**Driverless carrier that lifts its load: product brief**

**Who and why**
- Powder and food plants move hoppers by forklift through narrow aisles. They want a low robot that drives under a hopper, lifts it off its stand and carries it away.

**Load and stand (given)**
- Payload 1,200 kg, 1,220 mm square; centre of gravity up to 1,300 mm above the floor when carried.
- Underside of the load's base frame: 465 mm above the floor. It has two runners, 60 mm wide, 550 mm between centres. Clear opening inside the frame: 490 x 1,064 mm.
- Stand legs: 1,110 mm apart. Keep 40 mm free on each side.

**Targets**
- Lift the load at least 20 mm clear, within 10 s.
- Accept a load 20 mm off centre; hold it within 12 mm.
- Turn with the load inside a 2.0 m circle.
- At least 1 m/s loaded; 5% ramps, 10 mm steps, 30 mm gaps.
- Length up to 1,500 mm, mass up to 420 kg, 25 mm under the body.
- 7 hours' running; recharge within 2.5 hours.
- One person can change the battery from outside.

**Site and rules**
- Dry indoor floors, IP20.
- 48 V floor docks with two sprung contacts, 62 mm apart.
- ISO 3691-4, with people detected all round. At least 25 mm for fingers under moving parts (ISO 13854).

**Business**
- 120 a year.
- Cost to build: under €16,000. Tooling pays back in the first year.
- We have a general metal shop with cutting, forming, machining, welding and assembly. Regional suppliers cast, forge, mould and form plastics, cut gears, coat, and make electronics.

**Design reasoning**

## What 1,620 kg asks of the wheels and the lift

At the brief's limits, robot and load weigh 1,620 kg, or 15.9 kN. A 5% ramp takes 795 N and rolling, at 1.5%, about 240 N. Together that is 1.03 kN, or 52 N·m at each of two 200 mm drive wheels. The lift raises 11.8 kN of load and about 66 kg of deck: 12.4 kN.

Height is tight. The lowered robot must pass under 465 mm, and the lift must fit above the running gear.

## Main choices

| Question | Chosen | Rejected, and why |
|---|---|---|
| Steering | Two driven wheels on an axle under the deck's middle | Steered wheel with a fixed axle 500 mm behind the middle: the load's far corner swings at √(610² + 1,110²) = 1,267 mm, a 2.5 m circle |
| Floor contact | Six wheels on three rockers | Rigid frame: a 10 mm step under the front casters lifts the axle 10 x 500/1,040 = 4.8 mm, and grip is gone |
| Lift | Four screw jacks | Scissor with 500 mm arms in the 136 mm available: 12.4 kN / tan 15.8° = 44 kN of push |
| Lift drive | One motor and shafts | Four servos: three more motors and drives, and software to keep them level. The cost aim decides |
| Chassis | Welded box of 5 to 12 mm plate | Flat 20 mm plate: 1.34 x 0.986 x 0.02 x 7,850 = 207 kg, half the mass limit |
| End covers | Vacuum formed | Injection moulded: tools at, say, €100,000 add over €800 to each robot in year one |

## Keeping the drive wheels on the floor

Each side rocker carries a drive wheel and a front caster, and pivots 300 mm ahead of the axle. A cross rocker carries both rear casters. The frame therefore rests on three pivots and all wheels bear. With a centred load the drive wheels take (500/800) x (240/540) = 28% of the weight, 4.4 kN. Uphill, with the casters trailing, about 4.0 kN is left, so the ramp needs a grip of 1.03/4.0 = 0.26.

Each rocker swings 2° freely and a third degree against a polyurethane buffer. Over the 540 mm between wheel and caster, 2° is 19 mm, so a 10 mm step stays within free travel.

The price is a support triangle narrower than the wheels. Its nearest edge passes 200 mm from the middle, in reverse, when the rear casters trail inward. With the combined centre of gravity at about 1.02 m, the frame stays level to 9.81 x 0.200/1.02 = 1.9 m/s². Braking at 1 m/s² on a 5% ramp asks for 1.5. A 0.75 m bend at 1.2 m/s takes the whole 1.9, so the controller must slow the robot in bends; to what speed is to be worked out. Past the limit, the frame leans on its buffers.

The rear pivot's pin is bent hardest. Speeding up at 0.5 m/s² on the ramp shifts the weight back by 920 x 0.101 = 93 mm, taken at the pivots' height, and the trailing casters touch the floor 538 mm behind the axle. That puts 15.9 x (300 + 93)/838 = 7.5 kN on the pivot, 132 mm from its seat. Its 40 mm pin sees 990 N·m, or 158 MPa.

## Driving

A 3.4 N·m motor through a 25:1 planetary reducer at 94% gives 80 N·m per wheel against the 52 needed. At 3,000 rpm the wheel makes 1.26 m/s; we set 1.2. The reducer's own bearings are rated for 8 kN and carry about 2.2 with a centred load. The two 3.2 N·m spring brakes hold 1.6 kN at the floor, twice the ramp's pull.

## Lifting level, and staying up

The motor drives a 2:1 splitter, two cross shafts, two bevel boxes and four link shafts. At each corner a 20:1 worm turns a bronze nut on a Tr 30 x 6 screw. Everything is keyed, so the corners cannot drift apart. The thread's 4° lead angle is below its friction angle, about 6° at a friction of 0.1, so the screws hold without power. Should driving shake them loose, the motor's 4 N·m spring brake has at most 12,400 x 0.006/(2π x 40) = 0.3 N·m to hold.

At 18% overall efficiency, 12.4 kN needs 12,400 x 0.006/(2π x 40 x 0.18) = 1.6 N·m. The motor is rated at 2.4 and limited to 2.3. It lifts at 3,000/40 x 6 = 450 mm/min, or 7.5 mm/s; the full 55 mm takes 7.3 s.

Four 30 mm guide posts take side loads. Each runs in one short bush, so it can lean slightly with a welded deck. The deck's rim is 68 mm deep: raised, it still overlaps the lift's housing by 2 mm; on the lower stop it leaves 26 mm for fingers.

Four cones locate the load. Their 40 mm bodies leave 10 mm to the base frame; their 16 mm tips accept 22 mm.

## Seeing all round from a low body

Two 270° safety scanners hang at opposite corners in a slot that runs round the body. One scanner would leave the far side blind while the robot turns on the spot. Depth cameras look ahead and behind. Four stop buttons sit in wells, two on each side.

## Power and cables

The battery holds 48 x 54 = 2.6 kWh, which allows 370 W on average for 7 hours. It lies in the welded box between two guide rails and slides out forward into one person's hands, at 21.5 kg, parting its own connector. The dock gives 27 A, so 54 Ah takes 2 hours.

Cables run in two ducts and through trimmed openings. Those to the wheel motors flex beside the rockers. Cover leads have loops and plugs. Four hoses grease the jacks from one nipple.

## Pieces and how they are made at 120 a year

| Pieces | Material | Process, and what it asks |
|---|---|---|
| Floor plate, webs, bulkheads | S355 | Laser cut with tabs and slots, welded. Pivot seats are bored afterwards, so welding cannot misalign them |
| Waist plates, posts | S235 | Laser and bend; turned |
| Rockers | S355, 20 mm | Laser cut, welded, bored |
| Deck, ribs, bars | S355 | Laser cut, flanges bent, welded |
| Jack housings, caps | 6061-T6 | Milled; turned. Their bores guide the nut |
| Lifting screws, guide posts, pivot pins | 42CrMo4 | Turned |
| Lifting nuts, rocker bushes | Phosphor bronze | Turned |
| Drive wheels | 6061-T6, rubber | Turned hub, tyre moulded on |
| End covers | ABS | Vacuum formed: sloped walls, openings routed |
| Side covers | ABS | Cut flat, bent hot |
| Stop wells | ABS | Injection moulded; 480 a year repay a small mould |
| Lamp lenses | Acrylic | Milled |
| Lift housing | DC01 | Laser cut, rolled |
| Brackets | S235, mostly | Laser cut, bent, zinc plated |

Motors, reducers, gearboxes, worm sets, casters, battery, drives, scanners and safety controller are bought.

## Building and servicing it

1. Weld, bore and coat the frame, rockers and deck.
2. Fit bushes, reducers and motors; pin the rockers on, then add the drive wheels and casters.
3. Fit the bench-wired power tray and the controls.
4. Build the lift on its own plate, level the jacks, and bolt it in as one unit.
5. Fit the top plate and lift housing, then lower the deck on with its guide posts.
6. Fit upper covers, battery, door and skirts. Each comes off again with the deck in place.

## Check against the brief

- **Payload and ramp drive:** the motors meet it by calculation, 80 N·m against 52; lift 2.3 N·m against 1.6. Strength isn't fully shown: the deck sees 180 MPa with the load on its pads' ends, half of S355's yield, but fatigue in the welds of deck, frame and rockers must be worked out before release.
- **Lift:** met. Pads reach 491 mm, 26 mm clear, in 7.3 s. Lowered cones stand at 452 mm and pass under 465.
- **Location:** met, 22 mm accepted and 10 held.
- **Stand:** met, 44 mm a side over the stop buttons.
- **Turning:** met, 1.75 m with the load 10 mm off both ways.
- **Length and underside:** met, 1,358 mm over the light strips; 28 mm when level.
- **Speed:** met, 1.2 m/s.
- **Mass:** specified at 390 kg. The pieces add up to 378 and the cables to about 8, so to be weighed; 420 should hold.
- **Fingers:** met under the deck, 26 mm on the lower stop; with 1 mm to spare, it is to be measured on the first robot. Between deck and load it is missed: the gap closes, as on any lift. The safety controller must stop the lift while a scanner sees anyone within arm's reach of the load; the fields, and how to cover what the stand's legs hide from the scanners, are to be worked out.
- **Battery change:** met, from the front, once the skirt, the low camera and the door are off.
- **Dock:** met, two contacts 62 mm apart, flush with the underside.
- **Steps, gaps, running time, recharge, IP20:** to be tested. Against a 10 mm step, from a standstill, it fails by calculation: the front casters, trailing, carry 6.1 kN and need 6.1 x 30/40 = 4.6 kN of push from drive wheels that carry 4.1, a grip of 1.1, and 230 N·m a wheel where the drives peak at 200. The side rockers' pivots must move nearer the axle, to put more of the weight on the drive wheels; how far is to be worked out against tipping under braking, as the support triangle's front edge moves with them.
- **ISO 3691-4:** missed in detecting people all round; the rest is to be tested. The scan plane lies about 200 mm up, so a person lying flat may pass beneath it. Slot and scanners must come down to catch that person; how far is to be worked out. It costs window height in the front skirt, and past 15 mm the caster shelves must change too: at full swing the rear ones reach 162 mm, under a slot floor whose underside is at 177.
- **Cost and tooling:** not costed. One lift motor, laser-cut plate and formed covers serve them.

Weak spots:
- The jacks have no safety nut and no hand drive. A stripped thread would drop a corner of the load, so each jack needs a safety nut; the room for it is to be worked out. A dead robot cannot set its load down, so the lift also needs a hand drive and a release for its brake.
- If one corner jams under the rated load, its worm wheel takes an estimated 29 of its rated 30 N·m. With an empty deck it is overloaded: the other three corners then leave it nearly all of the motor's 2.3 N·m, which makes about 60. An empty hopper relieves it little, so the drive's limit must follow the weight on the lift, and is to be tested with a corner blocked at several loads.
- When the frame tips onto its buffers, its nose is only about 8 mm off the floor, and would strike a 10 mm step. How far the rockers' free swing can be cut is to be worked out with the new pivots.
- The service isolator by itself leaves the lead from the main fuse live. With the robot off its dock and unplugged, it also cuts off the controller, and the battery is set to open its own main switch after two minutes without CAN. A dock or a charging plug feeds in behind the isolator and keeps the robot live, so before any service the robot is moved off the dock and unplugged. Before any work on that lead the battery is slid out too, which parts its connector.

## Before it lifts a hopper near people

Side pivots nearer the axle, less free swing in the rockers, a speed limit in bends, a lower slot with its scanners, fields that guard the lift, safety nuts in the jacks, a hand drive with a brake release, and a torque limit that follows the load: the model that follows has none of these changes yet. All of them hold up its release.

design.py (build123d, millimetres) builds the pieces and their assembly, and ends with product, the parts list, where each made piece names the folder of its shop programs. Its other words: bodies: what moves as one, the first standing still; joins: how the copies of a body hold; joints: a tree, each at 0 in the pose drawn; stops: copies that meet at the end of a range; couples: gears, screws, belts and cables; rolls: how it runs on the floor; cables: drawn only; order: each copy with the way it comes from, and how far; show: about six seconds of the product at work; along: threaded on before the wire is fixed; carries: the load of its use; yearly: how many are made in a year; spec: the ratings, loads, sizes and flows of such a product; drives: what moves each axis; tools: tool points with their payload. Part 1 of 5:

FILE: design.py
"""Lifting mobile robot for 1200 kg, deck raised, with a powder hopper on it.

x runs to the right and y to the rear, as seen from the front; the origin is on the floor under the drive axle.
"""

import functools
import math
import re

from build123d import *


LENGTH, WIDTH, HEIGHT = 1356, 1002, 329
PAYLOAD = 1200  # kg
STROKE = 55

# Threads: pitch, tap drill, clearance hole
PITCH = {3: 0.5, 4: 0.7, 5: 0.8, 6: 1, 8: 1.25, 10: 1.5, 12: 1.75}
CORE = {3: 2.5, 4: 3.3, 5: 4.2, 6: 5, 8: 6.8, 10: 8.5, 12: 10.2}
CLEAR = {3: 3.4, 4: 4.5, 5: 5.5, 6: 6.6, 8: 9, 10: 11, 12: 13.5}
SINK = 2.24  # head of an ISO 10642 screw, in thread diameters
LEAD_IN = 0.5  # chamfer on bores, spigots and shaft ends
EDGE_BREAK = 0.3  # on the cut edges of plates too long for the tumbler, brushed by hand before they are welded and coated
SMALL_HOLE = 15  # drilled holes and their countersinks are smaller
SLIP = 0.04  # of a spigot in its bore
SLOT_PLAY = 0.4  # of a laser-cut opening round what is welded into it

# Covers: a skirt and an upper tier, with the scanners' slot between them
CORNER = 80
WALL = 3
LEAN = 5  # both tiers lean in toward the slot
EDGE = 6  # outside radius of the formed edges
SEAM_Y, SEAM = 440, 1.5  # between end and side covers
SKIRT_Z = 28
HEM_H = 11  # the hem leans under as the skirt leans in; its bevel is routed, not tucked
LEDGE_Z, SHOULDER = 180, 12
WAIST_Z = 218  # ceiling of the slot
WAIST_IN, WAIST_R, WAIST_DRAFT = 72, 120, 3  # back wall of the slot
COVER_GAP = 0.5
COATS = 0.1  # paint and powder between an end cover and the waist plate that it slides over
FLANGE_IN = 82  # inner edge of the upper covers' flange
END_SCREW_X, SIDE_SCREW_Y = 240, 250  # skirt screws
SKIRT_SCREW_Z, SKIRT_HOLE = 196, 8  # the holes let the plastic grow
SKIRT_SHOULDER, SKIRT_HEAD, SKIRT_THREAD = (7, 3.2), (13, 2.5), 5
CATCH_Z, CATCH_X, CATCH_Y = 55, (240, 400), (140, 400)  # four ball studs hold each hem
CATCH, CATCH_SCREW_IN = (26, 24, 34, 3), 18  # foot, width, rise and sheet of their brackets
STUD_FOOT, STUD_BALL, STUD_PLAY = (24, 24, 3), 9.4, 0.1
GROMMET_HOLE, GROMMET_MOUTH, GROMMET_BORE, GROMMET_FLANGE = 12, 11, 8, (16, 2)
SCAN_CUT, SCAN_CUT_END, SCAN_CUT_Z = 12, -45, LEDGE_Z - WALL - 1  # the back wall is cut away behind each scanner, round the corner to that angle
HOOD_WAY = (64, 60)  # opening in the ledge under each scanner: its width, and how far it runs in from the hood's middle
STAY, STAY_X, STAY_Y = (60, 54, 76, 4), 250, 480  # foot, width, drop and sheet of a cover bracket
COVER_SCREW_IN = 48  # clear of the deck, so that each upper cover comes off alone
LOW_WINDOW, LOW_WINDOW_Z, WINDOW_R = (242, 88), 116, 7
FRONT_WINDOW, REAR_WINDOW, WINDOW_Z = (150, 22), (170, 40), 283
PANE_T, PANE_LAP = 3, 8
SPOT_X, SPOT_LENS = -146, (64, 20)
LAMP_X, LAMP_Z = 368, 275
LAMP_BAR, LAMP_BAR_R, LAMP_BARS, LAMP_PITCH = (22, 56), 3, 3, 34
LENS, LENS_R, LENS_POCKET, LENS_POCKET_R, LENS_TAP = (106, 72, 11), 4, (84, 44, 5), 6, 7.5  # behind the cover
LAMP_BOARD, LAMP_SCREW_X, LAMP_PLUG = (104, 56), 47.5, (17, 0)
INSET_PLAY = 0.5  # round what shows through a cover
TIER_Z = 272  # middle of the upper tier
OVAL, OVAL_LAP, OVAL_T, OVAL_SUNK = (300, 76), 7, 10, 1
GRIP, GRIP_UP = (94, 20, 8), 12  # finger recess in the oval panel
CONSOLE, CONTROL_X = (280, 56, 8), (-108, -56, 56, 108)  # the right oval's recess, for power button, reset, brake key and charging socket
STOP_Y, WELL_D, WELL_DEPTH, WELL_FLOOR, WELL_FLANGE, WELL_DRAFT = 332, 62, 26, 2, 74, 1.5
STOP_HEAD, STOP_FACE = (40, 19, 39), (26, 1)  # diameter, height and top of the head; the ring sunk in its face
REAR_SEAM_X, RELIEF = 120, 1  # seams beside the rear window; their depth, and that of the side skirts' recess
SIDE_RECESS, SIDE_RECESS_FLARE = (470, 45), 35  # at the foot of each side skirt: width at its top, and height
RECESS_W, RECESS_Z, RECESS_DRAFT, RECESS_FLARE = 400, 42, 1.5, 22  # in the rear skirt, no deeper than its tool lets go
STRIP_Z, STRIP_H, STRIP_T, STRIP_X, STRIP_Y = 52, 8, 2.5, 262, 455  # light strips round the corners
STRIP_HOLE_X, STRIP_HOLE, STRIP_SOCKET = 272, 5.5, (18, 14, 12)
HOLDER, HOLDER_T = (118, 32, 29), 2
CAMERA, CAMERA_SCREW_X, CAMERA_PLUG_X = (90, 25, 25), 22.5, 33
MOUNT, MOUNT_Y, MOUNT_SCREW = (50, 90, 98, 4), -633, (16, 22)  # foot, width, rise and sheet of the low camera's mount
MOUNT_DOWEL, MOUNT_DOWEL_AT, MOUNT_DOWEL_SEAT = (6, 8), (35, 36), 6.1  # ISO 2338
SCANNER_IN, SCANNER_NOTCH = 65, 72
COVER_SLIDE = 66  # an end cover goes so far aside along its notch, and then straight off

# Top plate
TOP_T = 4
TOP_Z = HEIGHT - TOP_T
OPENING, OPENING_CUT = (670, 1000), 110
POST_D, POST_SPIGOT, POST_TAP = 16, (10, 3), 14
POST_SPOTS = [(-380, -60), (380, -60), (-380, -380), (380, -380), (-200, -557), (200, -557)]  # front half
TOP_RIB, TOP_RIB_X, TOP_RIB_END = (6, 1280, 40), 364, (190, 10)  # its ends taper over that length to that height
HATCH, HATCH_CUT, HATCH_AT, HATCH_SCREW_Y = (90, 220), 14, (-435, 185), 98
HATCH_GAP, HATCH_LAP, HATCH_FRAME_T = 0.75, 8, 4
PANEL_HOLE, PANEL_NOTCH = 22.3, (3.2, 13)  # IEC 60947-5-1; the notch's width, and its reach from the centre

# Lift housing and deck
HOUSING, HOUSING_R, HOUSING_T, HOUSING_TOP = (740, 1090), 130, 1.5, 417
HOUSING_TAB, HOUSING_TAB_X, HOUSING_TAB_Y, HOUSING_SCREW_IN = (40, 32), 140, 220, 22
DECK, DECK_CUT, DECK_T, DECK_Z, RIM = (850, 1210), 100, 4, 483, 68  # on the lower stop, the rim leaves 26 for fingers
DECK_FLOAT = 1  # of the posts and screws in the deck, which find their places before they are tightened
GUARD_GAP = 4  # between the housing and the deck's inner skirt
PAD, PAD_X = (80, 1150, 8), 275
EYE_ROOM = 30  # in the pads, for the 25 collar of an eye bolt DIN 580 M10
LOCATOR, LOCATOR_STRAIGHT, LOCATOR_TIP, LOCATOR_AT, LOCATOR_TAP = (40, 24), 12, 16, (215, 502), 14  # cones inside the load's base frame
RIB_T, RIB_H, RIB_X, RIB_L = 6, 50, 283, 1060
CROSS_RIB_Y = (-400, 0, 400)
BAR_W, BAR_T = 60, 10
BAR_Z = DECK_Z - DECK_T - BAR_T

FLOOR_Z, FLOOR_T, FLOOR_IN = 28, 5, 8
BED_Z = FLOOR_Z + FLOOR_T
CORE_X, CORE_Y, CORE_Z = 308, 400, 270  # outside of the box of webs and bulkheads
WEB_T, WEB_R, WEB_FLANGE_X = 6, 8, 352
REAR_T = 12
INNER_X = CORE_X - WEB_T
TENON, TENON_X, TENON_Y = (40, 4), 266, 310
WAIST_T, WAIST_EDGE_IN, WAIST_TAB = 5, 85, (40, 34)
GUSSET = (70, 170)
LIFT_T = 8
LIFT_Z = CORE_Z + LIFT_T
LIFT_SCREW_X, LIFT_SCREW_Y = 334, (125, 370)
WEB_WAY, WEB_WAY_Z = (90, 44, 12), 172  # cable ways: width, height and corner
WAIST_WAY, WAIST_WAY_X = (30, 70, 12), 338
LOW_WAY, LOW_WAY_AT, HIGH_WAY, HIGH_WAY_AT = (110, 36, 12), (110, 182), (92, 30, 12), (66, 243)
MIDDLE_WAY, MIDDLE_WAY_Z, LIFT_WAY, LIFT_WAY_Y = (92, 30, 12), 238, (330, 252, 25), 168
MOTOR_WAY, WHEEL_WAY = (130, 157, 20), (342, 80)  # room to swing: an arch in the web, and in the waist plate from that x outward
WHEEL_WINDOW_X, SIDE_WINDOW_X, SIDE_WINDOW_Y = (309, 476), (322, 455), (-417, -127)  # in the floor plate; the reducer's flange dips 5 clear of the first
ARCH, ARCH_R = (466, 155), 12  # for the battery, in the front and middle bulkheads
DOOR, DOOR_T, DOOR_Z, DOOR_SCREW = (530, 168), 4, 120, (250, 45)
RISER_D, RISER_AT = 36, [(-255, -535), (255, -535)]
TRIM_T, TRIM_LAP = 1.5, 3
DUCT, DUCT_X, DUCT_Y = (40, 480, 30), 332, (-110, 0)

WHEEL_D, WHEEL_W, WHEEL_X = 200, 70, 385
AXLE_Z = WHEEL_D / 2
HUB_D, HUB_BORE, HUB_WEB, HUB_FILLET, HUB_PILOT, HUB_PCD = 170, 150, 12, 3, 40, 63
PIVOT_Y, ROCK = -300, 3
PIN_D, PIN_PLAY, PIN_HEAD, PIN_TAP, END_PLAY = 40, 0.04, (48, 8), 28, 0.2
PIN_GREASE, GREASE_HOLE = 40, 3  # from the pin's head to its cross hole, which opens between the bushes
PIN_BORE = PIN_D + 0.06  # closes to 40 H7 as a bush is pressed in
BLOCK, BLOCK_L, BLOCK_PROUD, BLOCK_BORE = 60, 70, 6, 58
BUSH_D, BUSH_TIGHT, BUSH_L, BUSH_FLANGE = 48, 0.08, 20, (56, 4)
SLEEVE_D, SLEEVE_L, SLEEVE_COLLAR = 65, 110, (72, 8)
ROCKER_T, ROCKER_TOP, ROCKER_BOTTOM, ROCKER_END = 20, 180, 52, 68
ROCKER_OUT = BLOCK_PROUD + BUSH_FLANGE[1] + SLEEVE_COLLAR[1]  # from the frame's face to the rocker's
ROCKER_X = CORE_X + ROCKER_OUT
PIN_L = BLOCK_BORE + SLEEVE_L + 2 * BUSH_FLANGE[1] + END_PLAY
PEG_D, PEG_L, PEG_FLANGE, PEG_ARM = 30, 42, (70, 10), 150  # stop of a rocker
BUFFER_D, BUFFER_BORE, FREE_ROCK = 50, 30.3, 2  # the rocker meets its buffer at that angle
PEG_HOLE = round(BUFFER_D + 4 * PEG_ARM * math.sin(math.radians(FREE_ROCK / 2)), 1)
CASTER_X, CASTER_Y, CASTER_H, CASTER_D, TRAIL = 350, (-540, 500), 128, 100, 38  # front and rear
CASTER_SPOTS = [(s * CASTER_X, y) for y in CASTER_Y for s in (-1, 1)]
CASTER_PLATE, CASTER_HOLES, CASTER_WHEEL_X = (135, 110, 8), (52.5, 40), 16  # standard plate 135 x 110, holes 105 x 80
SHELF_T, SHELF_SLOT = 12, 25  # a front shelf is let that far into its rocker
SHELF_ROOT = CORE_Y + ROCKER_OUT + ROCKER_T  # where the shelves meet their rockers
SHELF_L = CASTER_Y[1] - CASTER_Y[0] - 2 * SHELF_ROOT + SHELF_SLOT
SHELF_Z = CASTER_H + SHELF_T
KNEE_T, KNEE_L = 20, 100
REDUCER_RATIO, REDUCER_D, REDUCER_FLANGE, REDUCER_PCD = 25, 90, (132, 12), 114
REDUCER_OUT, REDUCER_BACK = 66, 90  # output and motor faces, from the rocker's inner face
MOTOR, MOTOR_PILOT, MOTOR_PCD, MOTOR_SHAFT, MOTOR_EAR = 80, 70, 90, (19, 35), 10  # 80 mm servo flange
WHEEL_STATOR, LIFT_STATOR, BRAKE_L, ENCODER_L, SAFE_SOCKET_X = 115, 100, 40, 28, 18

JACK_X, JACK_Y = 250, 350
TRIP, OVERRUN = 2, 5  # from each end of the stroke to its limit switch, and to its hard stop
SCREW_D, SCREW_LEAD, SCREW_ROOT, NUT_BORE, NUT_ROOT = 30, 6, 23, 24, 31  # Tr 30 x 6, ISO 2904
SCREW_FLANK, SCREW_TIP = 15, 2  # half angle, and width at the root of both grooves
SCREW_THREAD, SCREW_RELIEF, THREAD_CHAMFER, NUT_CHAMFER = 142, (22.6, 12), 3, 4
SPIGOT_D, SPIGOT_L, SPIGOT_FLATS, SPIGOT_TAP = 20, 9, 16, 23
MODULE, TEETH, STARTS, LEAD_ANGLE, PRESSURE_ANGLE, BACKLASH, CENTRES = 1.5, 40, 2, 9, 20, 0.1, 40
WORM_LEAD = STARTS * math.pi * MODULE / math.cos(math.radians(LEAD_ANGLE))
WORM_D, WORM_ROOT, WORM_TIP, WORM_L, WORM_BODY = 22.2, 15.4, 1.1, 36, 15
GEAR_PITCH_D = MODULE * TEETH / math.cos(math.radians(LEAD_ANGLE))
GEAR_D, GEAR_W, GEAR_SHOULDER, GEAR_BORE, TIP_ROOM = 65, 14, (52, 18), 44, 0.4
NUT_SEAT, NUT_FLANGE, JOURNAL = 40, 4, (39.9, 9)
THRUST_D, THRUST_H, THRUST_PLAY = 60, 13, 0.15  # 51108
SEAT_TIGHT = 0.01  # of a shaft in its bearing, k6
BEARING_BORE, BEARING_D, BEARING_W, BEARING_AT = 12, 28, 8, 32  # 6001, sealed on both sides
CIRCLIP_T, CIRCLIP_GROOVE = 1.2, (29.4, 1.3)  # DIN 472
JACK_W, JACK_NOSE, JACK_R, JACK_H, AXIS_H = 90, 62, 5, 60, 35
JACK_FLOOR = AXIS_H - GEAR_SHOULDER[1] / 2 - THRUST_H
CHAMBER_D, THRUST_SEAT = 66, 4
CAP_T, CAP_SPIGOT, CAP_SCREW_AT, CAP_TAP = 8, 8, 28, 10
CAP_NECK, CAP_BORE, CAP_H = 50, SCREW_D + 2, BAR_Z - STROKE - OVERRUN - LIFT_Z - JACK_H
JACK_FEET, FOOT_TAP = [(x, y) for x in (-30, 52) for y in (-30, 30)], 14
DOWEL, JACK_DOWELS, DRIFT_HOLE = (6, 16), [(-38, y) for y in (-38, 38)], 5.5  # ISO 2338; it is driven out again from above
DOWEL_SLOT = (DOWEL[0] + 1, DOWEL[0] + 0.02)  # for the second dowel, toward the first: it only clocks the jack, so their distance may stray by 0.5
GREASE_AT, GREASE_TAP, FITTING_H = (CENTRES + 10, 22), 7, 16
LINE_X, LINE_Z = JACK_X - CENTRES, LIFT_Z + AXIS_H
SHAFT_D, SHAFT_END, SHAFT_PLAY = 16, 12, 0.02
KEY, KEYWAY, KEY_FROM_END = (16, 4, 4), 2.5, 10  # DIN 6885 A
COUPLING_D, COUPLING_L, COUPLING_WEB = 30, 50, 13  # jaw coupling size 14: jaws and spider fill the 13 between the shafts
BOX, BOX_REACH, BOX_FEET, SPLITTER_RATIO, SPLITTER_FACE = 70, 60, 27, 2, 70
WORM_REACH = 70
CROSS_STUB = (COUPLING_L - COUPLING_WEB) / 2 + LEAD_IN
LINK_STUB = CROSS_STUB + COUPLING_WEB  # a hub slides back out of mesh, to level its jack
LINK_L = JACK_Y - WORM_REACH - BOX_REACH - 2 * COUPLING_WEB
CROSS_L = LINE_X - 2 * BOX_REACH - 2 * COUPLING_WEB
GUIDE_X, GUIDE_D, GUIDE_BORE, GUIDE_FLANGE, GUIDE_PCD = 130, 54, 34, (86, 10), 70
GUIDE_H, GUIDE_SEAT = 118, 18
GUIDE_POST_D, GUIDE_BUSH_D, GUIDE_BUSH_L, GUIDE_BUSH_FLANGE = 30, 38, 16, (46, 4)
GUIDE_PLAY, POST_COLLAR = 0.15, (40, 6)  # in its one short bush a post may lean 0.4 degrees, more than the welded deck strays
COLLAR_D, COLLAR_L, COLLAR_SINK, COLLAR_TAP = 44, 20, (18, 11), 19
COLLAR_Z = CORE_Z - OVERRUN  # its top, and the foot of the lifting screw
POST_Z, POST_LEAD_IN = 320, 2  # foot of a guide post
SCREW_SLOT, POST_SLOT = SPIGOT_FLATS + 0.6, SPIGOT_FLATS + 1  # across the flats, in the deck's bar
LIMIT_X, LIMIT_Z, SWITCH_D, SWITCH_L, SWITCH_GAP = 20, 345, 12, 50, 2
FLAG_W, FLAG_T, FLAG_WINDOW = 76, 4, 24
FLAG_Y = -JACK_Y - BAR_W / 2 - FLAG_T  # its front face
SWITCH_BRACKET, SWITCH_SCREW, SWITCH_SET = (36, 72, 4), (9, 43), 5  # its screws: to each side, and below the switch; its slots let it go so far up or down
LIMIT_TAB, LIMIT_NOTCH = (80, 48), (90, 52, 6)  # on the front bulkhead, and round tab and flag in the lift plate

BATTERY, BATTERY_BOSS, BATTERY_TAP = (400, 260, 145), (150, 40, 20), 10  # its bosses: to each side, height and length
BATTERY_Y = BATTERY_BOSS[2] + BATTERY[1] / 2 - CORE_Y
DRAWER_PLUG, DRAWER_PIN, DRAWER_Z, SOCKET, SOCKET_EAR = (90, 14, 24), (8, 26), 30, (110, 30, 60), 62
SOCKET_Y = BATTERY_Y + (BATTERY[1] + SOCKET[1]) / 2 + 1
RAIL, RAIL_L, RAIL_Y, RAIL_PLAY = (25, 3), 230, -275, 2  # angle section
HEAT_PLATE, HEAT_Y, HEAT_SCREW = (570, 245, 6), 192.5, (272, 20)
HEAT_Z = BED_Z + HEAT_PLATE[2]
EAR_T = 5  # feet of the bought units
DRIVE, DRIVE_EAR, DRIVE_X, DRIVE_Y = (150, 97, 40), 81, (-185, 0, 185), 262
GEAR_Y, GEAR_EAR = 125, 40  # the row of switchgear
CONTACTOR_X, RESISTOR_X, BUS_X, CHOPPER_X = (-240, -110, 150), -156, (-56, 65), 0
DUMP, DUMP_AT, DUMP_EAR = (165, 50, 30), (170, 350), 90  # the braking resistor
MAIN_FUSE_AT = (-135, -98)  # beside the battery's socket; it is reached with the pack out
FUSE_Y, DIVIDER_Y, BAY_Z = (186, 218, 250), 360, 90  # behind the side skirts: the dock's, the controls' and the socket's fuse on the left web, the grease divider on the right
CLIP_W, CLIP_T, CLIP_LEGS, CLIP_SCREW_OFF, CLIP_HOLE = 10, 1.2, 2.6, 8, 4.4  # nylon P-clips; the screw stands so far off the cable
MAIN_D, MAIN_Z, MAIN_CLIP_Y = 8, 244, (-55, 105)  # the main lead is clipped along the left web, above the wheel's drive
DOCK_D, DOCK_AT, DOCK_CLIP_AT = 6, (100, 564), (66, 510)  # the dock's leads turn there under the waist plate, clipped before and after, above the cross rocker
SHELF_Y = 470  # of the controls on the waist plates
CONTROLLER, CONTROLLER_X, CONTROLLER_EAR = (170, 110, 42), -125, 92
BOARD, BOARD_X, BOARD_T, BOARD_R, BOARD_HOLES, STANDOFF = (140, 100), 130, 1.6, 3, (65, 45), 8
DIN_L, DIN_X, DIN_SCREW, DIN_H, DIN_T = 570, 10, 275, 7.5, 1  # top-hat rail 35 x 7.5, EN 60715
CONVERTER_X, TERMINALS_X, PLC_X, SWITCH_X, MONITOR_X, RELEASE_X = -215, -135, -15, 105, 172, 238
SCANNER, SCANNER_Z, HOOD = (80, 62), 224, (64, 54, 41)
SCANNER_BRACKET, SCANNER_SCREW_X, SCANNER_SCREW_UP, SCANNER_FOOT = (75, 60, 38, 3), 18, 20, 60
AERIAL_AT = (-380, -200)  # in line with the posts, clear of the top plate's rib
ISOLATOR_CASE, ISOLATOR_STEP, ISOLATOR_SHEET, ISOLATOR_FOOT, ISOLATOR_EAR = (62, 70, 46), 28, (110, 4), (-373, 45), 42
SPEAKER_AT, SPEAKER_EAR, SPEAKER_CONE = (255, -105), 42, 60
CHARGE_BASE, CHARGE_NOSE, CHARGE_Y, CHARGE_SCREW_X = (170, 56, 20), (130, 40), 615, 76
CONTACT, CONTACT_R, CONTACT_PLAY, CONTACT_X, CONTACT_TAP = (52, 26, 17), 5, 0.1, 31, 10
TERMINAL_D, TERMINAL_FLANGE, LUG_T, LUG_L = 12, (18, 3), 1.5, 28
STRAP_AT, STRAP_T = (-150, 415), 3

# Hopper, the load
HOPPER_W, HOPPER_TUBE, HOPPER_STRUT = 1220, 80, 60
HOPPER_Z = DECK_Z + PAD[2]
HOPPER_FOOT, HOPPER_RAIL_Z, BIN_Z, BIN_TOP, HOPPER_TOP = 460, 997, 1570, 2200, 2315
TAG_AT = (-525, -608)
BIN_ROOF, NECK_D, LID_D, LID_Z = (840, 2325), 520, 560, 2395
OUTLET_D, OUTLET_Z, VALVE_Z = 250, 720, 590

LOW = (Align.CENTER, Align.CENTER, Align.MIN)
HIGH = (Align.CENTER, Align.CENTER, Align.MAX)
SIDES = (-1, 1)
CUT = Mode.SUBTRACT


def sin(degrees):
    return math.sin(math.radians(degrees))


def cos(degrees):
    return math.cos(math.radians(degrees))


def tan(degrees):
    return math.tan(math.radians(degrees))


def four(x, y):
    return [(i * x, j * y) for j in SIDES for i in SIDES]


def circle_of(diameter, count, start=0):
    return [(diameter / 2 * cos(start + 360 * k / count), diameter / 2 * sin(start + 360 * k / count)) for k in range(count)]


def octagon(width, length, cut):
    x, y = width / 2, length / 2
    return [(x, cut - y), (x, y - cut), (x - cut, y), (cut - x, y), (-x, y - cut), (-x, cut - y), (cut - x, -y), (x - cut, -y)]


def facing(origin, z_dir, x_dir):
    return Plane(origin, x_dir=x_dir, z_dir=z_dir).location


def rims(part, diameter, *heights):
    """The circular edges of that diameter, at those heights."""
    circles = part.edges().filter_by(GeomType.CIRCLE)
    return [e for e in circles if abs(2 * e.radius - diameter) < 1e-3 and any(abs(e.arc_center.Z - z) < 1e-3 for z in heights)]


def cut_edges(plate, axis, openings=False):
    """A plate's outline on both faces, and its laser-cut openings if they are wanted."""
    faces = plate.faces().filter_by(axis).sort_by(axis)
    wires = [face.outer_wire() for face in (faces[0], faces[-1])]
    if openings:
        wires += [wire for face in (faces[0], faces[-1]) for wire in face.inner_wires() if wire.length > math.pi * SMALL_HOLE]
    return [edge for wire in wires for edge in wire.edges()]


def drill_depth(size, depth):
    return depth + 2.5 * PITCH[size]


def tapped(size, depth):
    """Cuts a blind tapped hole, with its drill point, down from each current location."""
    Cylinder(size / 2, depth, align=HIGH, mode=CUT)
    Cylinder(CORE[size] / 2, drill_depth(size, depth), align=HIGH, mode=CUT)
    with Locations((0, 0, -drill_depth(size, depth))):
        Cone(0, CORE[size] / 2, 0.3 * CORE[size], align=HIGH, mode=CUT)


def window(at, width, height, radius):
    with Locations(at):
        RectangleRounded(width, height, radius, mode=CUT)


def holes(diameter, spots):
    with Locations(*spots):
        Circle(diameter / 2, mode=CUT)


def folded(corners, thickness, radius):
    """The section of a bent sheet: its one face runs through the corners, and the metal lies to the left."""
    ways = [(Vector(b) - Vector(a)).normalized() for a, b in zip(corners, corners[1:])]
    lefts = [Vector(-w.Y, w.X) for w in ways]
    mitres = [lefts[0], *((a + b) / (1 + a.dot(b)) for a, b in zip(lefts, lefts[1:])), lefts[-1]]
    near = [Vector(c) for c in corners]
    far = [c + m * thickness for c, m in zip(near, mitres)]
    with BuildSketch() as section:
        Polygon(*near, *reversed(far), align=None)
        for k in range(1, len(corners) - 1):
            inner, outer = (far[k], near[k]) if ways[k - 1].cross(ways[k]).Z > 0 else (near[k], far[k])
            fillet(section.vertices().sort_by_distance(inner)[0], radius)
            fillet(section.vertices().sort_by_distance(outer)[0], radius + thickness)
    return section.sketch


# ---------------------------------------------------------------- covers

def on_skirt(x, z):
    """A place on the front skirt's outer face, with its z outward."""
    return facing((x, -LENGTH / 2 + (z - SKIRT_Z) * tan(LEAN), z), (0, -cos(LEAN), sin(LEAN)), (1, 0, 0))


def on_end(x, z):
    """The same on the front cover."""
    return facing((x, -LENGTH / 2 + (TOP_Z - z) * tan(LEAN), z), (0, -cos(LEAN), -sin(LEAN)), (1, 0, 0))


def on_side(y, z):
    """The same on the right cover."""
    return facing((WIDTH / 2 - (TOP_Z - z) * tan(LEAN), y, z), (cos(LEAN), 0, -sin(LEAN)), (0, 1, 0))


SIDE_HEM = facing((WIDTH / 2, 0, SKIRT_Z), (cos(LEAN), 0, sin(LEAN)), (0, 1, 0))  # the same at the foot of the right skirt


def waist_inset(z):
    return WAIST_IN - (WAIST_Z - z) * tan(WAIST_DRAFT)


END_SCREWS = [facing((s * END_SCREW_X, -LENGTH / 2 + waist_inset(SKIRT_SCREW_Z), SKIRT_SCREW_Z), (0, -cos(WAIST_DRAFT), sin(WAIST_DRAFT)), (1, 0, 0)) for s in SIDES]
SIDE_SCREWS = [facing((WIDTH / 2 - waist_inset(SKIRT_SCREW_Z), s * SIDE_SCREW_Y, SKIRT_SCREW_Z), (cos(WAIST_DRAFT), 0, sin(WAIST_DRAFT)), (0, 1, 0)) for s in SIDES]
WAIST_CORNER = (WIDTH / 2 - WAIST_IN - WAIST_R, WAIST_IN + WAIST_R - LENGTH / 2)  # centre of the back wall's front right corner
SCANNER_AT = Location((WIDTH / 2 - SCANNER_IN, SCANNER_IN - LENGTH / 2, 0), (0, 0, 45))  # its y points inward
SKIRT_TOP, COVER_TOP = WAIST_Z - COVER_GAP, TOP_Z - COVER_GAP
RUN_ON = 12  # the bodies run this far past the covers' trimmed edges


def outline(inset, radius=None):
    """The body's plan, so far inside its widest."""
    RectangleRounded(WIDTH - 2 * inset, LENGTH - 2 * inset, radius or CORNER - inset)


def level(part, z):
    return part.edges().filter_by(lambda e: abs(e.start_point().Z - z) < 1e-3 and abs(e.end_point().Z - z) < 1e-3)


@functools.cache
def skirt_body(depth, bevelled=False):
    """The lower tier with the back wall of the slot, solid, so deep inside its outer face."""
    base, ledge = SKIRT_Z + (HEM_H if bevelled else -RUN_ON), LEDGE_Z - depth
    knee = LEDGE_Z - SHOULDER - depth * (math.sqrt(2) - 1 / cos(LEAN)) / (1 - tan(LEAN))
    waist = waist_inset(ledge) + depth / cos(WAIST_DRAFT)
    with BuildPart() as body:
        with BuildSketch(Plane.XY.offset(base)):
            outline(depth / cos(LEAN) + (base - SKIRT_Z) * tan(LEAN))
        extrude(amount=knee - base, taper=LEAN)
        if bevelled:
            extrude(body.faces().sort_by(Axis.Z)[0], amount=HEM_H + 1, taper=LEAN)
        extrude(body.faces().sort_by(Axis.Z)[-1], amount=ledge - knee, taper=45)
        fillet(level(body, knee) + level(body, ledge), EDGE - depth)
        with BuildSketch(Plane.XY.offset(ledge)):
            outline(waist, WAIST_R + WAIST_IN - waist)
        extrude(amount=WAIST_Z + RUN_ON - ledge, taper=WAIST_DRAFT)
        fillet(body.faces().filter_by(Axis.Z).sort_by(Axis.Z)[1].inner_wires()[0].edges(), WALL + depth)
    return body.part


def recess(depth):
    """What the recess takes out of the rear skirt: it deepens downward, between flared sides and over a sloping sill."""
    top = LEDGE_Z - SHOULDER - EDGE
    face = Plane(facing((0, -LENGTH / 2 + (top - SKIRT_Z) * tan(LEAN), top), (0, -cos(RECESS_DRAFT), sin(RECESS_DRAFT)), (1, 0, 0))).offset(-depth)
    half, sill, out = RECESS_W / 2 + depth * tan(RECESS_FLARE / 2), RECESS_Z - top - depth * tan(15), 20
    with BuildPart() as pocket:
        for rise in (0, out):
            with BuildSketch(face.offset(rise)):
                x, y = half + rise / tan(RECESS_FLARE), sill - rise / tan(30)
                Polygon((-x, y), (x, y), (x, EDGE), (-x, EDGE), align=None)
        loft(ruled=True)
    return pocket.part


@functools.cache
def tier_body(depth):
    """The upper tier, solid, so deep inside its outer face."""
    base = WAIST_Z + depth
    with BuildPart() as body:
        with BuildSketch(Plane.XY.offset(TOP_Z + RUN_ON)):
            outline(depth / cos(LEAN) - RUN_ON * tan(LEAN))
        extrude(amount=TOP_Z + RUN_ON - base, dir=(0, 0, -1), taper=LEAN)
        fillet(level(body, base), EDGE - depth)
    return body.part


def keep_end(low, high):
    with Locations((0, -SEAM_Y - SEAM / 2, low)):
        Box(2 * WIDTH, LENGTH, high - low, align=(Align.CENTER, Align.MAX, Align.MIN), mode=Mode.INTERSECT)


def keep_side(low, high):
    with Locations((0, 0, low)):
        Box(WIDTH, 2 * SEAM_Y - SEAM, high - low, align=(Align.MIN, Align.CENTER, Align.MIN), mode=Mode.INTERSECT)


def end_skirt(recessed):
    """The cut in its back wall lets it slide out past the scanner."""
    with BuildPart() as skirt:
        add(skirt_body(0, True) - recess(0) if recessed else skirt_body(0, True))
        add(skirt_body(WALL) - recess(WALL) if recessed else skirt_body(WALL), mode=CUT)
        keep_end(SKIRT_Z, SKIRT_TOP)
        with BuildSketch(Plane.XY.offset(WAIST_Z)):
            with Locations(SCANNER_AT * Pos(0, HOOD_WAY[1] / 2)):
                SlotCenterToCenter(HOOD_WAY[1], HOOD_WAY[0], rotation=90)
        extrude(amount=SCAN_CUT_Z - WAIST_Z, mode=CUT)
        with BuildSketch(Plane((*WAIST_CORNER, WAIST_Z))):
            SlotArc(Edge.make_circle(WAIST_R, start_angle=SCAN_CUT_END, end_angle=0), SCAN_CUT)
            with Locations((WAIST_R, 0)):
                Rectangle(SCAN_CUT, WAIST_R, align=(Align.CENTER, Align.MIN))
        extrude(amount=SCAN_CUT_Z - WAIST_Z, mode=CUT)
        with Locations(*END_SCREWS):
            Cylinder(SKIRT_HOLE / 2, 4 * WALL, mode=CUT)
        with Locations(*[on_skirt(s * STRIP_HOLE_X, STRIP_Z) for s in SIDES]):
            Cylinder(STRIP_HOLE / 2, 4 * WALL, mode=CUT)
    return skirt.part


def make_front_skirt():
    with BuildPart() as skirt:
        add(end_skirt(False))
        with BuildSketch(on_skirt(0, LOW_WINDOW_Z)):
            RectangleRounded(*LOW_WINDOW, WINDOW_R)
        extrude(amount=3 * WALL, both=True, mode=CUT)
    return skirt.part


def make_rear_skirt():
    return end_skirt(True)


def side_skirt_blank():
    with BuildPart() as skirt:
        add(skirt_body(0))
        add(skirt_body(WALL), mode=CUT)
        keep_side(SKIRT_Z, SKIRT_TOP)
        with Locations(*SIDE_SCREWS):
            Cylinder(SKIRT_HOLE / 2, 4 * WALL, mode=CUT)
    return skirt.part


def make_side_skirt():
    width, height = SIDE_RECESS
    foot = width / 2 + (height + RUN_ON) * tan(SIDE_RECESS_FLARE)
    with BuildPart() as skirt:
        add(side_skirt_blank())
        with BuildSketch(SIDE_HEM) as recessed:
            Polygon((-foot, -RUN_ON), (foot, -RUN_ON), (width / 2, height), (-width / 2, height), align=None)
            fillet(recessed.vertices().group_by(Axis.Y)[-1], EDGE)
        extrude(amount=-RELIEF, mode=CUT)
        with Locations(SIDE_HEM * Pos(0, HEM_H / cos(LEAN)) * Rot(2 * LEAN, 0, 0)):
            Box(LENGTH, 4 * HEM_H, WALL, align=LOW, mode=CUT)
    return skirt.part


CATCH_IN = (WALL + STUD_FOOT[2] + GROMMET_FLANGE[1]) / cos(LEAN)  # from the skirt's outer face to a hem bracket's
GROMMET_AT = facing((-(CATCH_Z - BED_Z) * tan(LEAN), 0, CATCH_Z - BED_Z), (cos(LEAN), 0, sin(LEAN)), (0, 1, 0))
GROMMET_H = CATCH[3] + 2 * GROMMET_FLANGE[1]


def make_hem_bracket():
    """Screwed to the floor plate once the rockers are in; its grommet snaps down a keyhole. x points outward from its corner"""
    foot, width, rise, t = CATCH
    with BuildPart() as bracket:
        extrude(Plane.XZ * folded([(-foot, 0), (0, 0), (-rise * tan(LEAN), rise)], t, t), amount=width / 2, both=True)
        with Locations(GROMMET_AT):
            Cylinder(GROMMET_HOLE / 2, 3 * t, mode=CUT)
            Box(GROMMET_MOUTH, rise, 3 * t, align=(Align.CENTER, Align.MIN, Align.CENTER), mode=CUT)
        with Locations((-CATCH_SCREW_IN, 0)):
            Cylinder(CLEAR[5] / 2, 3 * t, mode=CUT)
    return bracket.part


def make_hem_grommet():
    """z = 0 is the bracket's outer face."""
    flange, lip = GROMMET_FLANGE
    with BuildPart() as grommet:
        with Locations((0, 0, 0), (0, 0, lip - GROMMET_H)):
            Cylinder(flange / 2, lip, align=LOW)
        fillet(grommet.edges().filter_by(GeomType.CIRCLE), 0.4 * lip)
        Cylinder(GROMMET_HOLE / 2, CATCH[3], align=HIGH)
        Hole(GROMMET_BORE / 2)
        fillet(rims(grommet, GROMMET_BORE, lip, lip - GROMMET_H), 0.2 * lip)
    return grommet.part


def make_hem_stud():
    """Bonded behind the skirt in a jig. Its foot bears on the grommet at z = 0, and its ball snaps through, in and out with about 40 N"""
    centre = GROMMET_H + math.sqrt(STUD_BALL ** 2 - GROMMET_BORE ** 2) / 2
    with BuildPart() as stud:
        Box(*STUD_FOOT, align=LOW)
        Cylinder((GROMMET_BORE - STUD_PLAY) / 2, centre, align=HIGH)
        with Locations((0, 0, -centre)):
            Sphere(STUD_BALL / 2)
    return stud.part


def flange_opening(notched):
    """The opening inside the upper covers' flange; a notch leads from it to the scanner."""
    with BuildSketch() as opening:
        outline(FLANGE_IN, WAIST_R + WAIST_IN - FLANGE_IN)
        if notched:
            with Locations(SCANNER_AT * Pos(0, 60)):
                SlotCenterToCenter(120, SCANNER_NOTCH, rotation=90)
    return opening.sketch


def end_cover():
    with BuildPart() as cover:
        add(tier_body(0))
        add(tier_body(WALL), mode=CUT)
        extrude(Pos(0, 0, WAIST_Z) * flange_opening(True), amount=2 * WALL, both=True, mode=CUT)
        keep_end(WAIST_Z + COATS, COVER_TOP)
    return cover.part


LAMP_BAR_X = [(k - (LAMP_BARS - 1) / 2) * LAMP_PITCH for k in range(LAMP_BARS)]
LAMP_OPENINGS = [(s * LAMP_X + x, (LAMP_Z - WINDOW_Z) / cos(LEAN)) for s in SIDES for x in LAMP_BAR_X]  # from the window's middle


def opening_for(size):
    return [side + 2 * INSET_PLAY for side in size]


def make_front_cover():
    with BuildPart() as cover:
        add(end_cover())
        with BuildSketch(on_end(0, WINDOW_Z)):
            with Locations(*LAMP_OPENINGS):
                RectangleRounded(*opening_for(LAMP_BAR), LAMP_BAR_R + INSET_PLAY)
            SlotOverall(*FRONT_WINDOW)
            with Locations((SPOT_X, 0)):
                SlotOverall(*opening_for(SPOT_LENS))
        extrude(amount=2 * WALL, both=True, mode=CUT)
    return cover.part


def make_rear_cover():
    with BuildPart() as cover:
        add(end_cover())
        with BuildSketch(on_end(0, WINDOW_Z)):
            SlotOverall(*REAR_WINDOW)
        extrude(amount=2 * WALL, both=True, mode=CUT)
        with Locations(*[on_end(s * REAR_SEAM_X, TIER_Z) for s in SIDES]):
            Box(SEAM, TOP_Z - WAIST_Z + RUN_ON, 2 * RELIEF, mode=CUT)
    return cover.part


def make_side_cover():
    with BuildPart() as cover:
        add(tier_body(0))
        add(tier_body(WALL), mode=CUT)
        extrude(Pos(0, 0, WAIST_Z) * flange_opening(False), amount=2 * WALL, both=True, mode=CUT)
        keep_side(WAIST_Z - RUN_ON, COVER_TOP)
        with BuildSketch(on_side(0, TIER_Z)):
            SlotOverall(*opening_for(OVAL))
            with Locations(*[(s * STOP_Y, 0) for s in SIDES]):
                Circle(WELL_D / 2 + INSET_PLAY)
        extrude(amount=2 * WALL, both=True, mode=CUT)
    return cover.part


STAY_DEPTHS = {"wall": WALL, "oval": WALL + OVAL_T, "well": WELL_FLOOR + WELL_DEPTH}  # what a bracket is bonded behind


def button_hole(depth):
    """Cuts a stop button's hole at each current location, with the notch that keeps it from turning on +y."""
    Cylinder(PANEL_HOLE / 2, 2 * depth, mode=CUT)
    Box(*PANEL_NOTCH, 2 * depth, align=(Align.CENTER, Align.MIN, Align.CENTER), mode=CUT)


def make_cover_bracket():
    """Bonded in a jig behind a cover's wall, oval panel or stop well, and screwed under the top plate; x points outward from its corner.

    A stop button is clamped to it, so a blow goes through it into the top plate: 250 N bend it to 92 MPa."""
    foot, width, drop, t = STAY
    axis = TIER_Z + STAY_DEPTHS["well"] * sin(LEAN) - TOP_Z
    with BuildPart() as bracket:
        extrude(Plane.XZ * folded([(-drop * tan(LEAN), -drop), (0, 0), (-foot, 0)], t, t), amount=width / 2, both=True)
        with Locations(facing((axis * tan(LEAN), 0, axis), (cos(LEAN), 0, -sin(LEAN)), (0, 1, 0))):
            button_hole(2 * t)
        with Locations(*[(depth / cos(LEAN) - COVER_SCREW_IN, 0) for depth in STAY_DEPTHS.values()]):
            Cylinder(4 / 2, 3 * t, mode=CUT)
    return bracket.part


def pane(opening):
    """Smoked acrylic, bonded behind an opening."""
    with BuildPart() as sheet:
        with BuildSketch():
            RectangleRounded(opening[0] + 2 * PANE_LAP, opening[1] + PANE_LAP + 2, 5)
        extrude(amount=PANE_T)
    return sheet.part


def make_low_pane():
    return pane(LOW_WINDOW)


def make_front_pane():
    return pane(FRONT_WINDOW)


def make_rear_pane():
    return pane(REAR_WINDOW)


def make_camera_holder():
    """A stirrup, bonded by its two feet, that holds a camera or the spot lamp from behind; without its two screws the unit slides out upward."""
    foot, wall, back, t = HOLDER[0] / 2, CAMERA[0] / 2 + 1, HOLDER_T - HOLDER[2], HOLDER_T
    with BuildPart() as holder:
        extrude(Plane.XZ * folded([(foot, 0), (wall, 0), (wall, back), (-wall, back), (-wall, 0), (-foot, 0)], t, t), amount=HOLDER[1] / 2, both=True)
        with Locations(*[(s * CAMERA_SCREW_X, 0) for s in SIDES]):
            Hole(CLEAR[3] / 2)
        with BuildSketch(Plane.XY.offset(back)):
            with Locations((CAMERA_PLUG_X, HOLDER[1] / 2)):
                SlotCenterToCenter(HOLDER[1], 11, rotation=90)
        extrude(amount=-t, mode=CUT)
    return holder.part


MOUNT_SCREWS, MOUNT_DOWELS = ([(s * x, y) for s in SIDES] for x, y in (MOUNT_SCREW, MOUNT_DOWEL_AT))
MOUNT_EYE = facing((0, 0, LOW_WINDOW_Z - BED_Z), (0, -1, 0), (1, 0, 0))


def make_camera_mount():
    """Holds the low camera on the frame, clear of the skirt. It lifts off to let the battery out, and its two dowels bring it back to its calibrated place"""
    foot, width, rise, t = MOUNT
    with BuildPart() as mount:
        extrude(Plane.YZ * folded([(0, rise), (0, 0), (foot, 0)], t, t), amount=width / 2, both=True)
        with Locations(*MOUNT_SCREWS):
            Hole(CLEAR[5] / 2)
        with Locations(*MOUNT_DOWELS):
            Hole(MOUNT_DOWEL[0] / 2)
        with BuildSketch(MOUNT_EYE):
            with Locations(*[(s * CAMERA_SCREW_X, 0) for s in SIDES]):
                Circle(CLEAR[3] / 2)
            with Locations((CAMERA_PLUG_X, 0)):
                Circle(11 / 2)
        extrude(amount=-t, mode=CUT)
    return mount.part


def make_lamp_lens():
    """Three opal bars that show through the cover, on a base with room for the LEDs."""
    with BuildPart() as lens:
        with BuildSketch():
            RectangleRounded(LENS[0], LENS[1], LENS_R)
        extrude(amount=-LENS[2])
        with BuildSketch():
            with Locations(*[(x, 0) for x in LAMP_BAR_X]):
                RectangleRounded(*LAMP_BAR, LAMP_BAR_R)
        extrude(amount=WALL)
        with BuildSketch(Plane.XY.offset(-LENS[2])):
            RectangleRounded(LENS_POCKET[0], LENS_POCKET[1], LENS_POCKET_R)
        extrude(amount=LENS_POCKET[2], mode=CUT)
        with Locations(*[Location((s * LAMP_SCREW_X, 0, -LENS[2]), (180, 0, 0)) for s in SIDES]):
            tapped(3, LENS_TAP)
    return lens.part


def oval(recess, at):
    with BuildPart() as panel:
        with BuildSketch():
            SlotOverall(OVAL[0] + 2 * OVAL_LAP, OVAL[1] + 2 * OVAL_LAP)
        extrude(amount=-OVAL_T)
        with BuildSketch():
            SlotOverall(*OVAL)
        extrude(amount=WALL - OVAL_SUNK)
        with BuildSketch(Plane.XY.offset(WALL - OVAL_SUNK)):
            with Locations(at):
                SlotOverall(recess[0], recess[1])
        extrude(amount=-recess[2], mode=CUT)
    return panel.part


def make_oval_panel():
    return oval(GRIP, (0, GRIP_UP))


def make_control_panel():
    """The right oval. Its controls are sunk in it, well below the load and away from the deck's rim"""
    with BuildPart() as panel:
        add(oval(CONSOLE, (0, 0)))
        with Locations(*[(x, 0) for x in CONTROL_X]):
            Hole(PANEL_HOLE / 2)
    return panel.part


def make_stop_well():
    """The yellow cup in which a stop button sits; z = 0 is the cover's outer face."""
    taper = WELL_DEPTH * tan(WELL_DRAFT)
    with BuildPart() as well:
        Cylinder(WELL_D / 2, WALL, align=HIGH)
        with Locations((0, 0, -WALL)):
            Cylinder(WELL_FLANGE / 2, WALL, align=HIGH)
            Cone(WELL_D / 2 - taper, WELL_D / 2, WELL_DEPTH + WELL_FLOOR - WALL, align=HIGH)
        Cone(WELL_D / 2 - WALL - taper, WELL_D / 2 - WALL, WELL_DEPTH, align=HIGH, mode=CUT)
        fillet(level(well, -WELL_DEPTH), 1)
        fillet(level(well, -WELL_DEPTH - WELL_FLOOR), WALL)
        fillet(min(level(well, -2 * WALL), key=lambda e: e.length), 1)
        button_hole(2 * WELL_DEPTH)
        chamfer(rims(well, WELL_D - 2 * WALL, 0), 1)
    return well.part


def light_strip(side):
    """A self-adhesive LED strip that follows the skirt round a corner."""
    with BuildPart() as strip:
        for depth, mode in ((-STRIP_T, Mode.ADD), (0, CUT)):
            with BuildSketch(Plane.XY.offset(STRIP_Z - STRIP_H / 2)):
                outline((STRIP_Z - STRIP_H / 2 - SKIRT_Z) * tan(LEAN) + depth)
            extrude(amount=STRIP_H, taper=LEAN, mode=mode)
        with Locations((side * (STRIP_X + WIDTH / 2), -STRIP_Y - LENGTH / 2, STRIP_Z)):
            Box(WIDTH, LENGTH, 2 * STRIP_H, mode=Mode.INTERSECT)
        fillet(strip.edges().filter_by(lambda e: e.length < 2 * STRIP_T and (abs(abs(e.center().X) - STRIP_X) < 1e-3 or abs(e.center().Y + STRIP_Y) < 1e-3)), STRIP_H / 2 - LEAD_IN)
    return strip.part


def make_left_strip():
    return light_strip(-1)


def make_right_strip():
    return light_strip(1)


def make_strip_socket():
    """Bonded behind the skirt, at z = 0. The strip's two wires are clamped in it, so the skirt unplugs"""
    with BuildPart() as case:
        Box(*STRIP_SOCKET, align=HIGH)
        Cylinder(2, WALL, align=LOW)
    return case.part


# ---------------------------------------------------------------- top plate, lift housing and deck

def both_halves(spots):
    return [*spots, *[(-x, -y) for x, y in spots]]


HOUSING_SCREWS = [*[(s * HOUSING_TAB_X, HOUSING_SCREW_IN - HOUSING[1] / 2) for s in SIDES], *[(s * (HOUSING[0] / 2 - HOUSING_SCREW_IN), -HOUSING_TAB_Y) for s in SIDES]]
COVER_SCREWS = [*[(s * STAY_X, COVER_SCREW_IN - LENGTH / 2) for s in SIDES], *[(WIDTH / 2 - COVER_SCREW_IN, y) for y in (-STAY_Y, -STOP_Y, 0, STOP_Y, STAY_Y)]]
DECK_SCREWS = four(JACK_X, JACK_Y) + four(GUIDE_X, JACK_Y)


def hatch_outline(out):
    return octagon(HATCH[0] + 2 * out, HATCH[1] + 2 * out, HATCH_CUT + out * (2 - math.sqrt(2)))


def top_plate_blank():
    with BuildPart() as plate:
        with BuildSketch():
            outline(0)
            Polygon(*octagon(*OPENING, OPENING_CUT), align=None, mode=CUT)
            with Locations(HATCH_AT):
                Polygon(*hatch_outline(HATCH_GAP), align=None, mode=CUT)
            holes(4, both_halves(HOUSING_SCREWS))
        extrude(amount=-TOP_T)
        with Locations(*both_halves(POST_SPOTS)):
            CounterSinkHole(CLEAR[5] / 2, SINK * 5 / 2, counter_sink_angle=90)
        with Locations(*both_halves(COVER_SCREWS)):
            CounterSinkHole(CLEAR[4] / 2, SINK * 4 / 2, counter_sink_angle=90)
    return plate.part


def make_top_plate():
    with BuildPart() as plate:
        add(top_plate_blank())
        chamfer(cut_edges(plate, Axis.Z, openings=True), EDGE_BREAK)
    return plate.part


def make_top_rib():
    """Stitch welded under the top plate, beside its posts. A foot on a corner, 1 kN, sags it 3.4 and loads it to 190 MPa"""
    t, length, height = TOP_RIB
    y, (taper, tip) = length / 2, TOP_RIB_END
    with BuildPart() as rib:
        with BuildSketch(Plane.YZ):
            Polygon((-y, 0), (-y, -tip), (taper - y, -height), (y - taper, -height), (y, -tip), (y, 0), align=None)
        extrude(amount=t / 2, both=True)
    return rib.part


def make_hatch():
    with BuildPart() as hatch:
        with BuildSketch():
            Polygon(*hatch_outline(0), align=None)
        extrude(amount=-TOP_T)
        with Locations(*[(0, s * HATCH_SCREW_Y) for s in SIDES]):
            CounterSinkHole(CLEAR[4] / 2, SINK * 4 / 2, counter_sink_angle=90)
    return hatch.part


def make_hatch_frame():
    with BuildPart() as frame:
        with BuildSketch():
            RectangleRounded(HATCH[0] + 2 * HATCH_LAP, HATCH[1] + 2 * HATCH_LAP, 15)
            window((0, 0), HATCH[0] - HATCH_LAP, 2 * HATCH_SCREW_Y - 2 * HATCH_LAP, 8)
            holes(4, [(0, s * HATCH_SCREW_Y) for s in SIDES])
        extrude(amount=-HATCH_FRAME_T)
    return frame.part


def half_band(out):
    """Plan of half a rolled band, whose outer face lies so far outside the lift housing's."""
    x, y = HOUSING[0] / 2 + out, HOUSING[1] / 2 + out
    return folded([(-x, -COVER_GAP / 2), (-x, -y), (x, -y), (x, -COVER_GAP / 2)], HOUSING_T, HOUSING_R + out - HOUSING_T)


def make_deck_skirt():
    """Slides over the lift housing behind the deck's rim, and keeps fingers out"""
    with BuildPart() as skirt:
        extrude(half_band(GUARD_GAP + HOUSING_T), amount=RIM - DECK_T, dir=(0, 0, -1))
    return skirt.part

def make_lift_housing():
    """Half of the guard round the lift: a rolled band that stands on four tabs."""
    x, y, t = HOUSING[0] / 2, HOUSING[1] / 2, HOUSING_T
    tab = folded([(0, 4 * t), (0, 0), (HOUSING_TAB[1], 0)], t, t)
    roots = [Location((s * HOUSING_TAB_X, -y, 0), (0, 0, 90)) for s in SIDES] + [Location((s * x, -HOUSING_TAB_Y, 0), (0, 0, 90 + 90 * s)) for s in SIDES]
    with BuildPart() as housing:
        extrude(half_band(0), amount=HOUSING_TOP - HEIGHT, dir=(0, 0, 1))
        with Locations(*roots):
            Box(4 * t, HOUSING_TAB[0] + 4, 3 * t, align=LOW, mode=CUT)  # bend reliefs
        for root in roots:
            extrude(root * (Plane.XZ * tab), amount=HOUSING_TAB[0] / 2, both=True)
        with Locations(*HOUSING_SCREWS):
            Cylinder(CLEAR[5] / 2, 4 * t, mode=CUT)  # wide for their M4 screws, to set the gap to the deck's skirt
    return housing.part


def deck_blank():
    """A pan with eight flanges folded down; z = 0 is its top. Its corners are welded shut, but drawn open"""
    t, relief = DECK_T, 3
    flat = [Vector(c) for c in octagon(DECK[0] - 4 * t, DECK[1] - 4 * t, DECK_CUT - 4 * t * (1 - 1 / math.sqrt(2)))]
    flange = folded([(-t, -t), (t, -t), (t, -RIM)], t, t)
    with BuildPart() as deck:
        with BuildSketch():
            Polygon(*flat, align=None)
            holes(2 * relief, flat)
            holes(10 + 2 * DECK_FLOAT, DECK_SCREWS)
            holes(CLEAR[8], four(*LOCATOR_AT))
        extrude(amount=-t)
        for a, b in zip(flat, flat[1:] + flat[:1]):
            edge = Plane((a + b) / 2, x_dir=(b - a).cross(Vector(0, 0, 1)), z_dir=a - b)
            extrude(edge * flange, amount=(b - a).length / 2 - relief, both=True)
            with Locations(edge.location * Pos(1.5 * t, -3 * t)):  # below the bend the flanges widen to close the corners
                Box(t, RIM - 3 * t, (b - a).length + 2 * t * tan(22.5) - COVER_GAP, align=(Align.CENTER, Align.MAX, Align.CENTER))
    return deck.part


def make_deck():
    with BuildPart() as deck:
        add(deck_blank())
        folds = [e for bend in deck.faces().filter_by(GeomType.CYLINDER) for e in bend.edges() if e.length > RIM]
        skin = [face for face in deck.faces() if any(e in folds for e in face.edges())]
        chamfer([e for face in skin for e in face.outer_wire().edges() if e not in folds], EDGE_BREAK)
    return deck.part


def make_deck_rib():
    """As long as the lift housing allows. The welded deck bears the rated load at 50 MPa if it is spread over the pads, and at 180 on their ends."""
    with BuildPart() as rib:
        with BuildSketch(Plane.YZ):
            y, taper = RIB_L / 2, 90
            Polygon((-y, 0), (-y, -RIB_H / 3), (taper - y, -RIB_H), (y - taper, -RIB_H), (y, -RIB_H / 3), (y, 0), align=None)
        extrude(amount=RIB_T / 2, both=True)
    return rib.part


def make_deck_cross_rib():
    with BuildPart() as rib:
        Box(2 * RIB_X, RIB_T, RIB_H - 10, align=HIGH)
    return rib.part


def make_deck_bar():
    """Takes two lifting screws and two guide posts by their flats."""
    with BuildPart() as bar:
        with BuildSketch() as plan:
            Rectangle(2 * RIB_X, BAR_W)
            chamfer(plan.vertices(), 8)
            for s in SIDES:
                window((s * JACK_X, 0), SCREW_SLOT, SPIGOT_D + 2 * DECK_FLOAT, 1.5)
                window((s * GUIDE_X, 0), POST_SLOT, SPIGOT_D + 2 * DECK_FLOAT, 1.5)
        extrude(amount=BAR_T)
    return bar.part


def make_deck_pad():
    with BuildPart() as pad:
        with BuildSketch():
            RectangleRounded(PAD[0], PAD[1], 10)
            with Locations(*[(JACK_X - PAD_X - EYE_ROOM / 2, s * JACK_Y) for s in SIDES]):
                SlotCenterToCenter(EYE_ROOM, EYE_ROOM, mode=CUT)
        extrude(amount=PAD[2])
    return pad.part


def make_load_locator():
    """Four of them take the load's base frame from 22 off centre, and keep it within 10"""
    diameter, height = LOCATOR
    with BuildPart() as cone:
        Cylinder(diameter / 2, LOCATOR_STRAIGHT, align=LOW)
        with Locations((0, 0, LOCATOR_STRAIGHT)):
            Cone(diameter / 2, LOCATOR_TIP / 2, height - LOCATOR_STRAIGHT, align=LOW)
        with Locations(Rot(180, 0, 0)):
            tapped(8, LOCATOR_TAP)
    return cone.part


# ---------------------------------------------------------------- the load

def tube(size, *spots):
    with Locations(*spots):
        Box(*size, align=LOW)


def make_hopper_frame():
    middle, span, t = (HOPPER_W - HOPPER_TUBE) / 2, HOPPER_W - 2 * HOPPER_TUBE, HOPPER_TUBE
    with BuildPart() as frame:
        with BuildSketch(Plane.XY.offset(HOPPER_FOOT)):
            with Locations(*four(middle, middle)):
                RectangleRounded(t, t, 8)
        extrude(amount=HOPPER_TOP - HOPPER_FOOT)
        for z in (HOPPER_Z, HOPPER_RAIL_Z):
            tube((span + t, t - 4, t), *[(0, s * middle, z) for s in SIDES])
            tube((t - 4, span + t, t), *[(s * middle, 0, z) for s in SIDES])
        tube((HOPPER_STRUT, span + t, HOPPER_STRUT), *[(s * PAD_X, 0, HOPPER_Z) for s in SIDES])
        tube((HOPPER_STRUT, HOPPER_STRUT, HOPPER_RAIL_Z - HOPPER_Z), *[(x, y, HOPPER_Z + t / 2) for x, y in four(PAD_X, middle) + four(middle, PAD_X)])
        with Locations(*[(x, y, HOPPER_TOP) for x, y in four(middle, middle)]):  # stacking sockets
            Box(t - 12, t - 12, t, align=HIGH, mode=CUT)
    return frame.part


def bin_body(wall):
    with BuildPart() as body:
        for z, width, radius in ((OUTLET_Z, OUTLET_D, OUTLET_D / 2 - 20), (BIN_Z, HOPPER_W - 4, 70), (BIN_TOP, HOPPER_W - 4, 70), (BIN_ROOF[1] - wall, BIN_ROOF[0], 70)):
            with BuildSketch(Plane.XY.offset(z)):
                RectangleRounded(width - 3 * wall, width - 3 * wall, radius - 1.5 * wall)
        loft(ruled=True)
        with Locations((0, 0, BIN_ROOF[1] - wall)):
            Cylinder(NECK_D / 2 - wall, LID_Z - BIN_ROOF[1] + wall, align=LOW)
    return body.part


def make_hopper_bin():
    middle = (HOPPER_W - HOPPER_TUBE) / 2
    with BuildPart() as shell:
        add(bin_body(0))
        add(bin_body(3), mode=CUT)
        with BuildSketch(Plane.XY.offset(HOPPER_FOOT)):
            with Locations(*four(middle, middle)):
                RectangleRounded(HOPPER_TUBE, HOPPER_TUBE, 8)
        extrude(amount=HOPPER_TOP, mode=CUT)
    return shell.part


def make_hopper_lid():
    with BuildPart() as lid:
        Cylinder(LID_D / 2, 30, align=LOW)
        fillet(lid.edges().group_by(Axis.Z)[-1], 14)
        with Locations((LID_D / 2 * cos(-50), LID_D / 2 * sin(-50), 0)):  # toggle of the clamp ring
            Box(30, 90, 24, rotation=(0, 0, -50), align=LOW)
    return lid.part


def make_hopper_valve():
    """Butterfly valve under the outlet, with its actuator to the right."""
    with BuildPart() as valve:
        Cylinder(OUTLET_D / 2, OUTLET_Z - VALVE_Z, align=HIGH)
        with Locations((0, 0, 0), (0, 0, -55), (0, 0, VALVE_Z - OUTLET_Z + 18)):
            Cylinder(OUTLET_D / 2 + 30, 18, align=HIGH)
        with Locations((0, -OUTLET_D / 2 - 35, -64)):
            Box(50, 50, 70)  # clamp
        with Locations((OUTLET_D / 2 + 30, 0, -64)):
            Cylinder(24, 90, rotation=(0, 90, 0))
        tube((135, 120, 150), (250, 0, -120))
        tube((100, 80, 60), (250, 0, 30))
        tube((130, 100, 16), (250, 0, 90))
    return valve.part


def make_hopper_tag():
    with BuildPart() as tag:
        Box(206, 2, 206, align=(Align.MIN, Align.MAX, Align.MIN))
    return tag.part


# ---------------------------------------------------------------- frame

MIDDLE_Y = PIVOT_Y + BLOCK / 2  # front face of the middle bulkhead
BULKHEAD_FACES = [(-CORE_Y, WEB_T), (MIDDLE_Y, WEB_T), (CORE_Y - REAR_T, REAR_T)]
DOOR_SCREWS = [(x, DOOR_Z + z) for x, z in four(*DOOR_SCREW)]
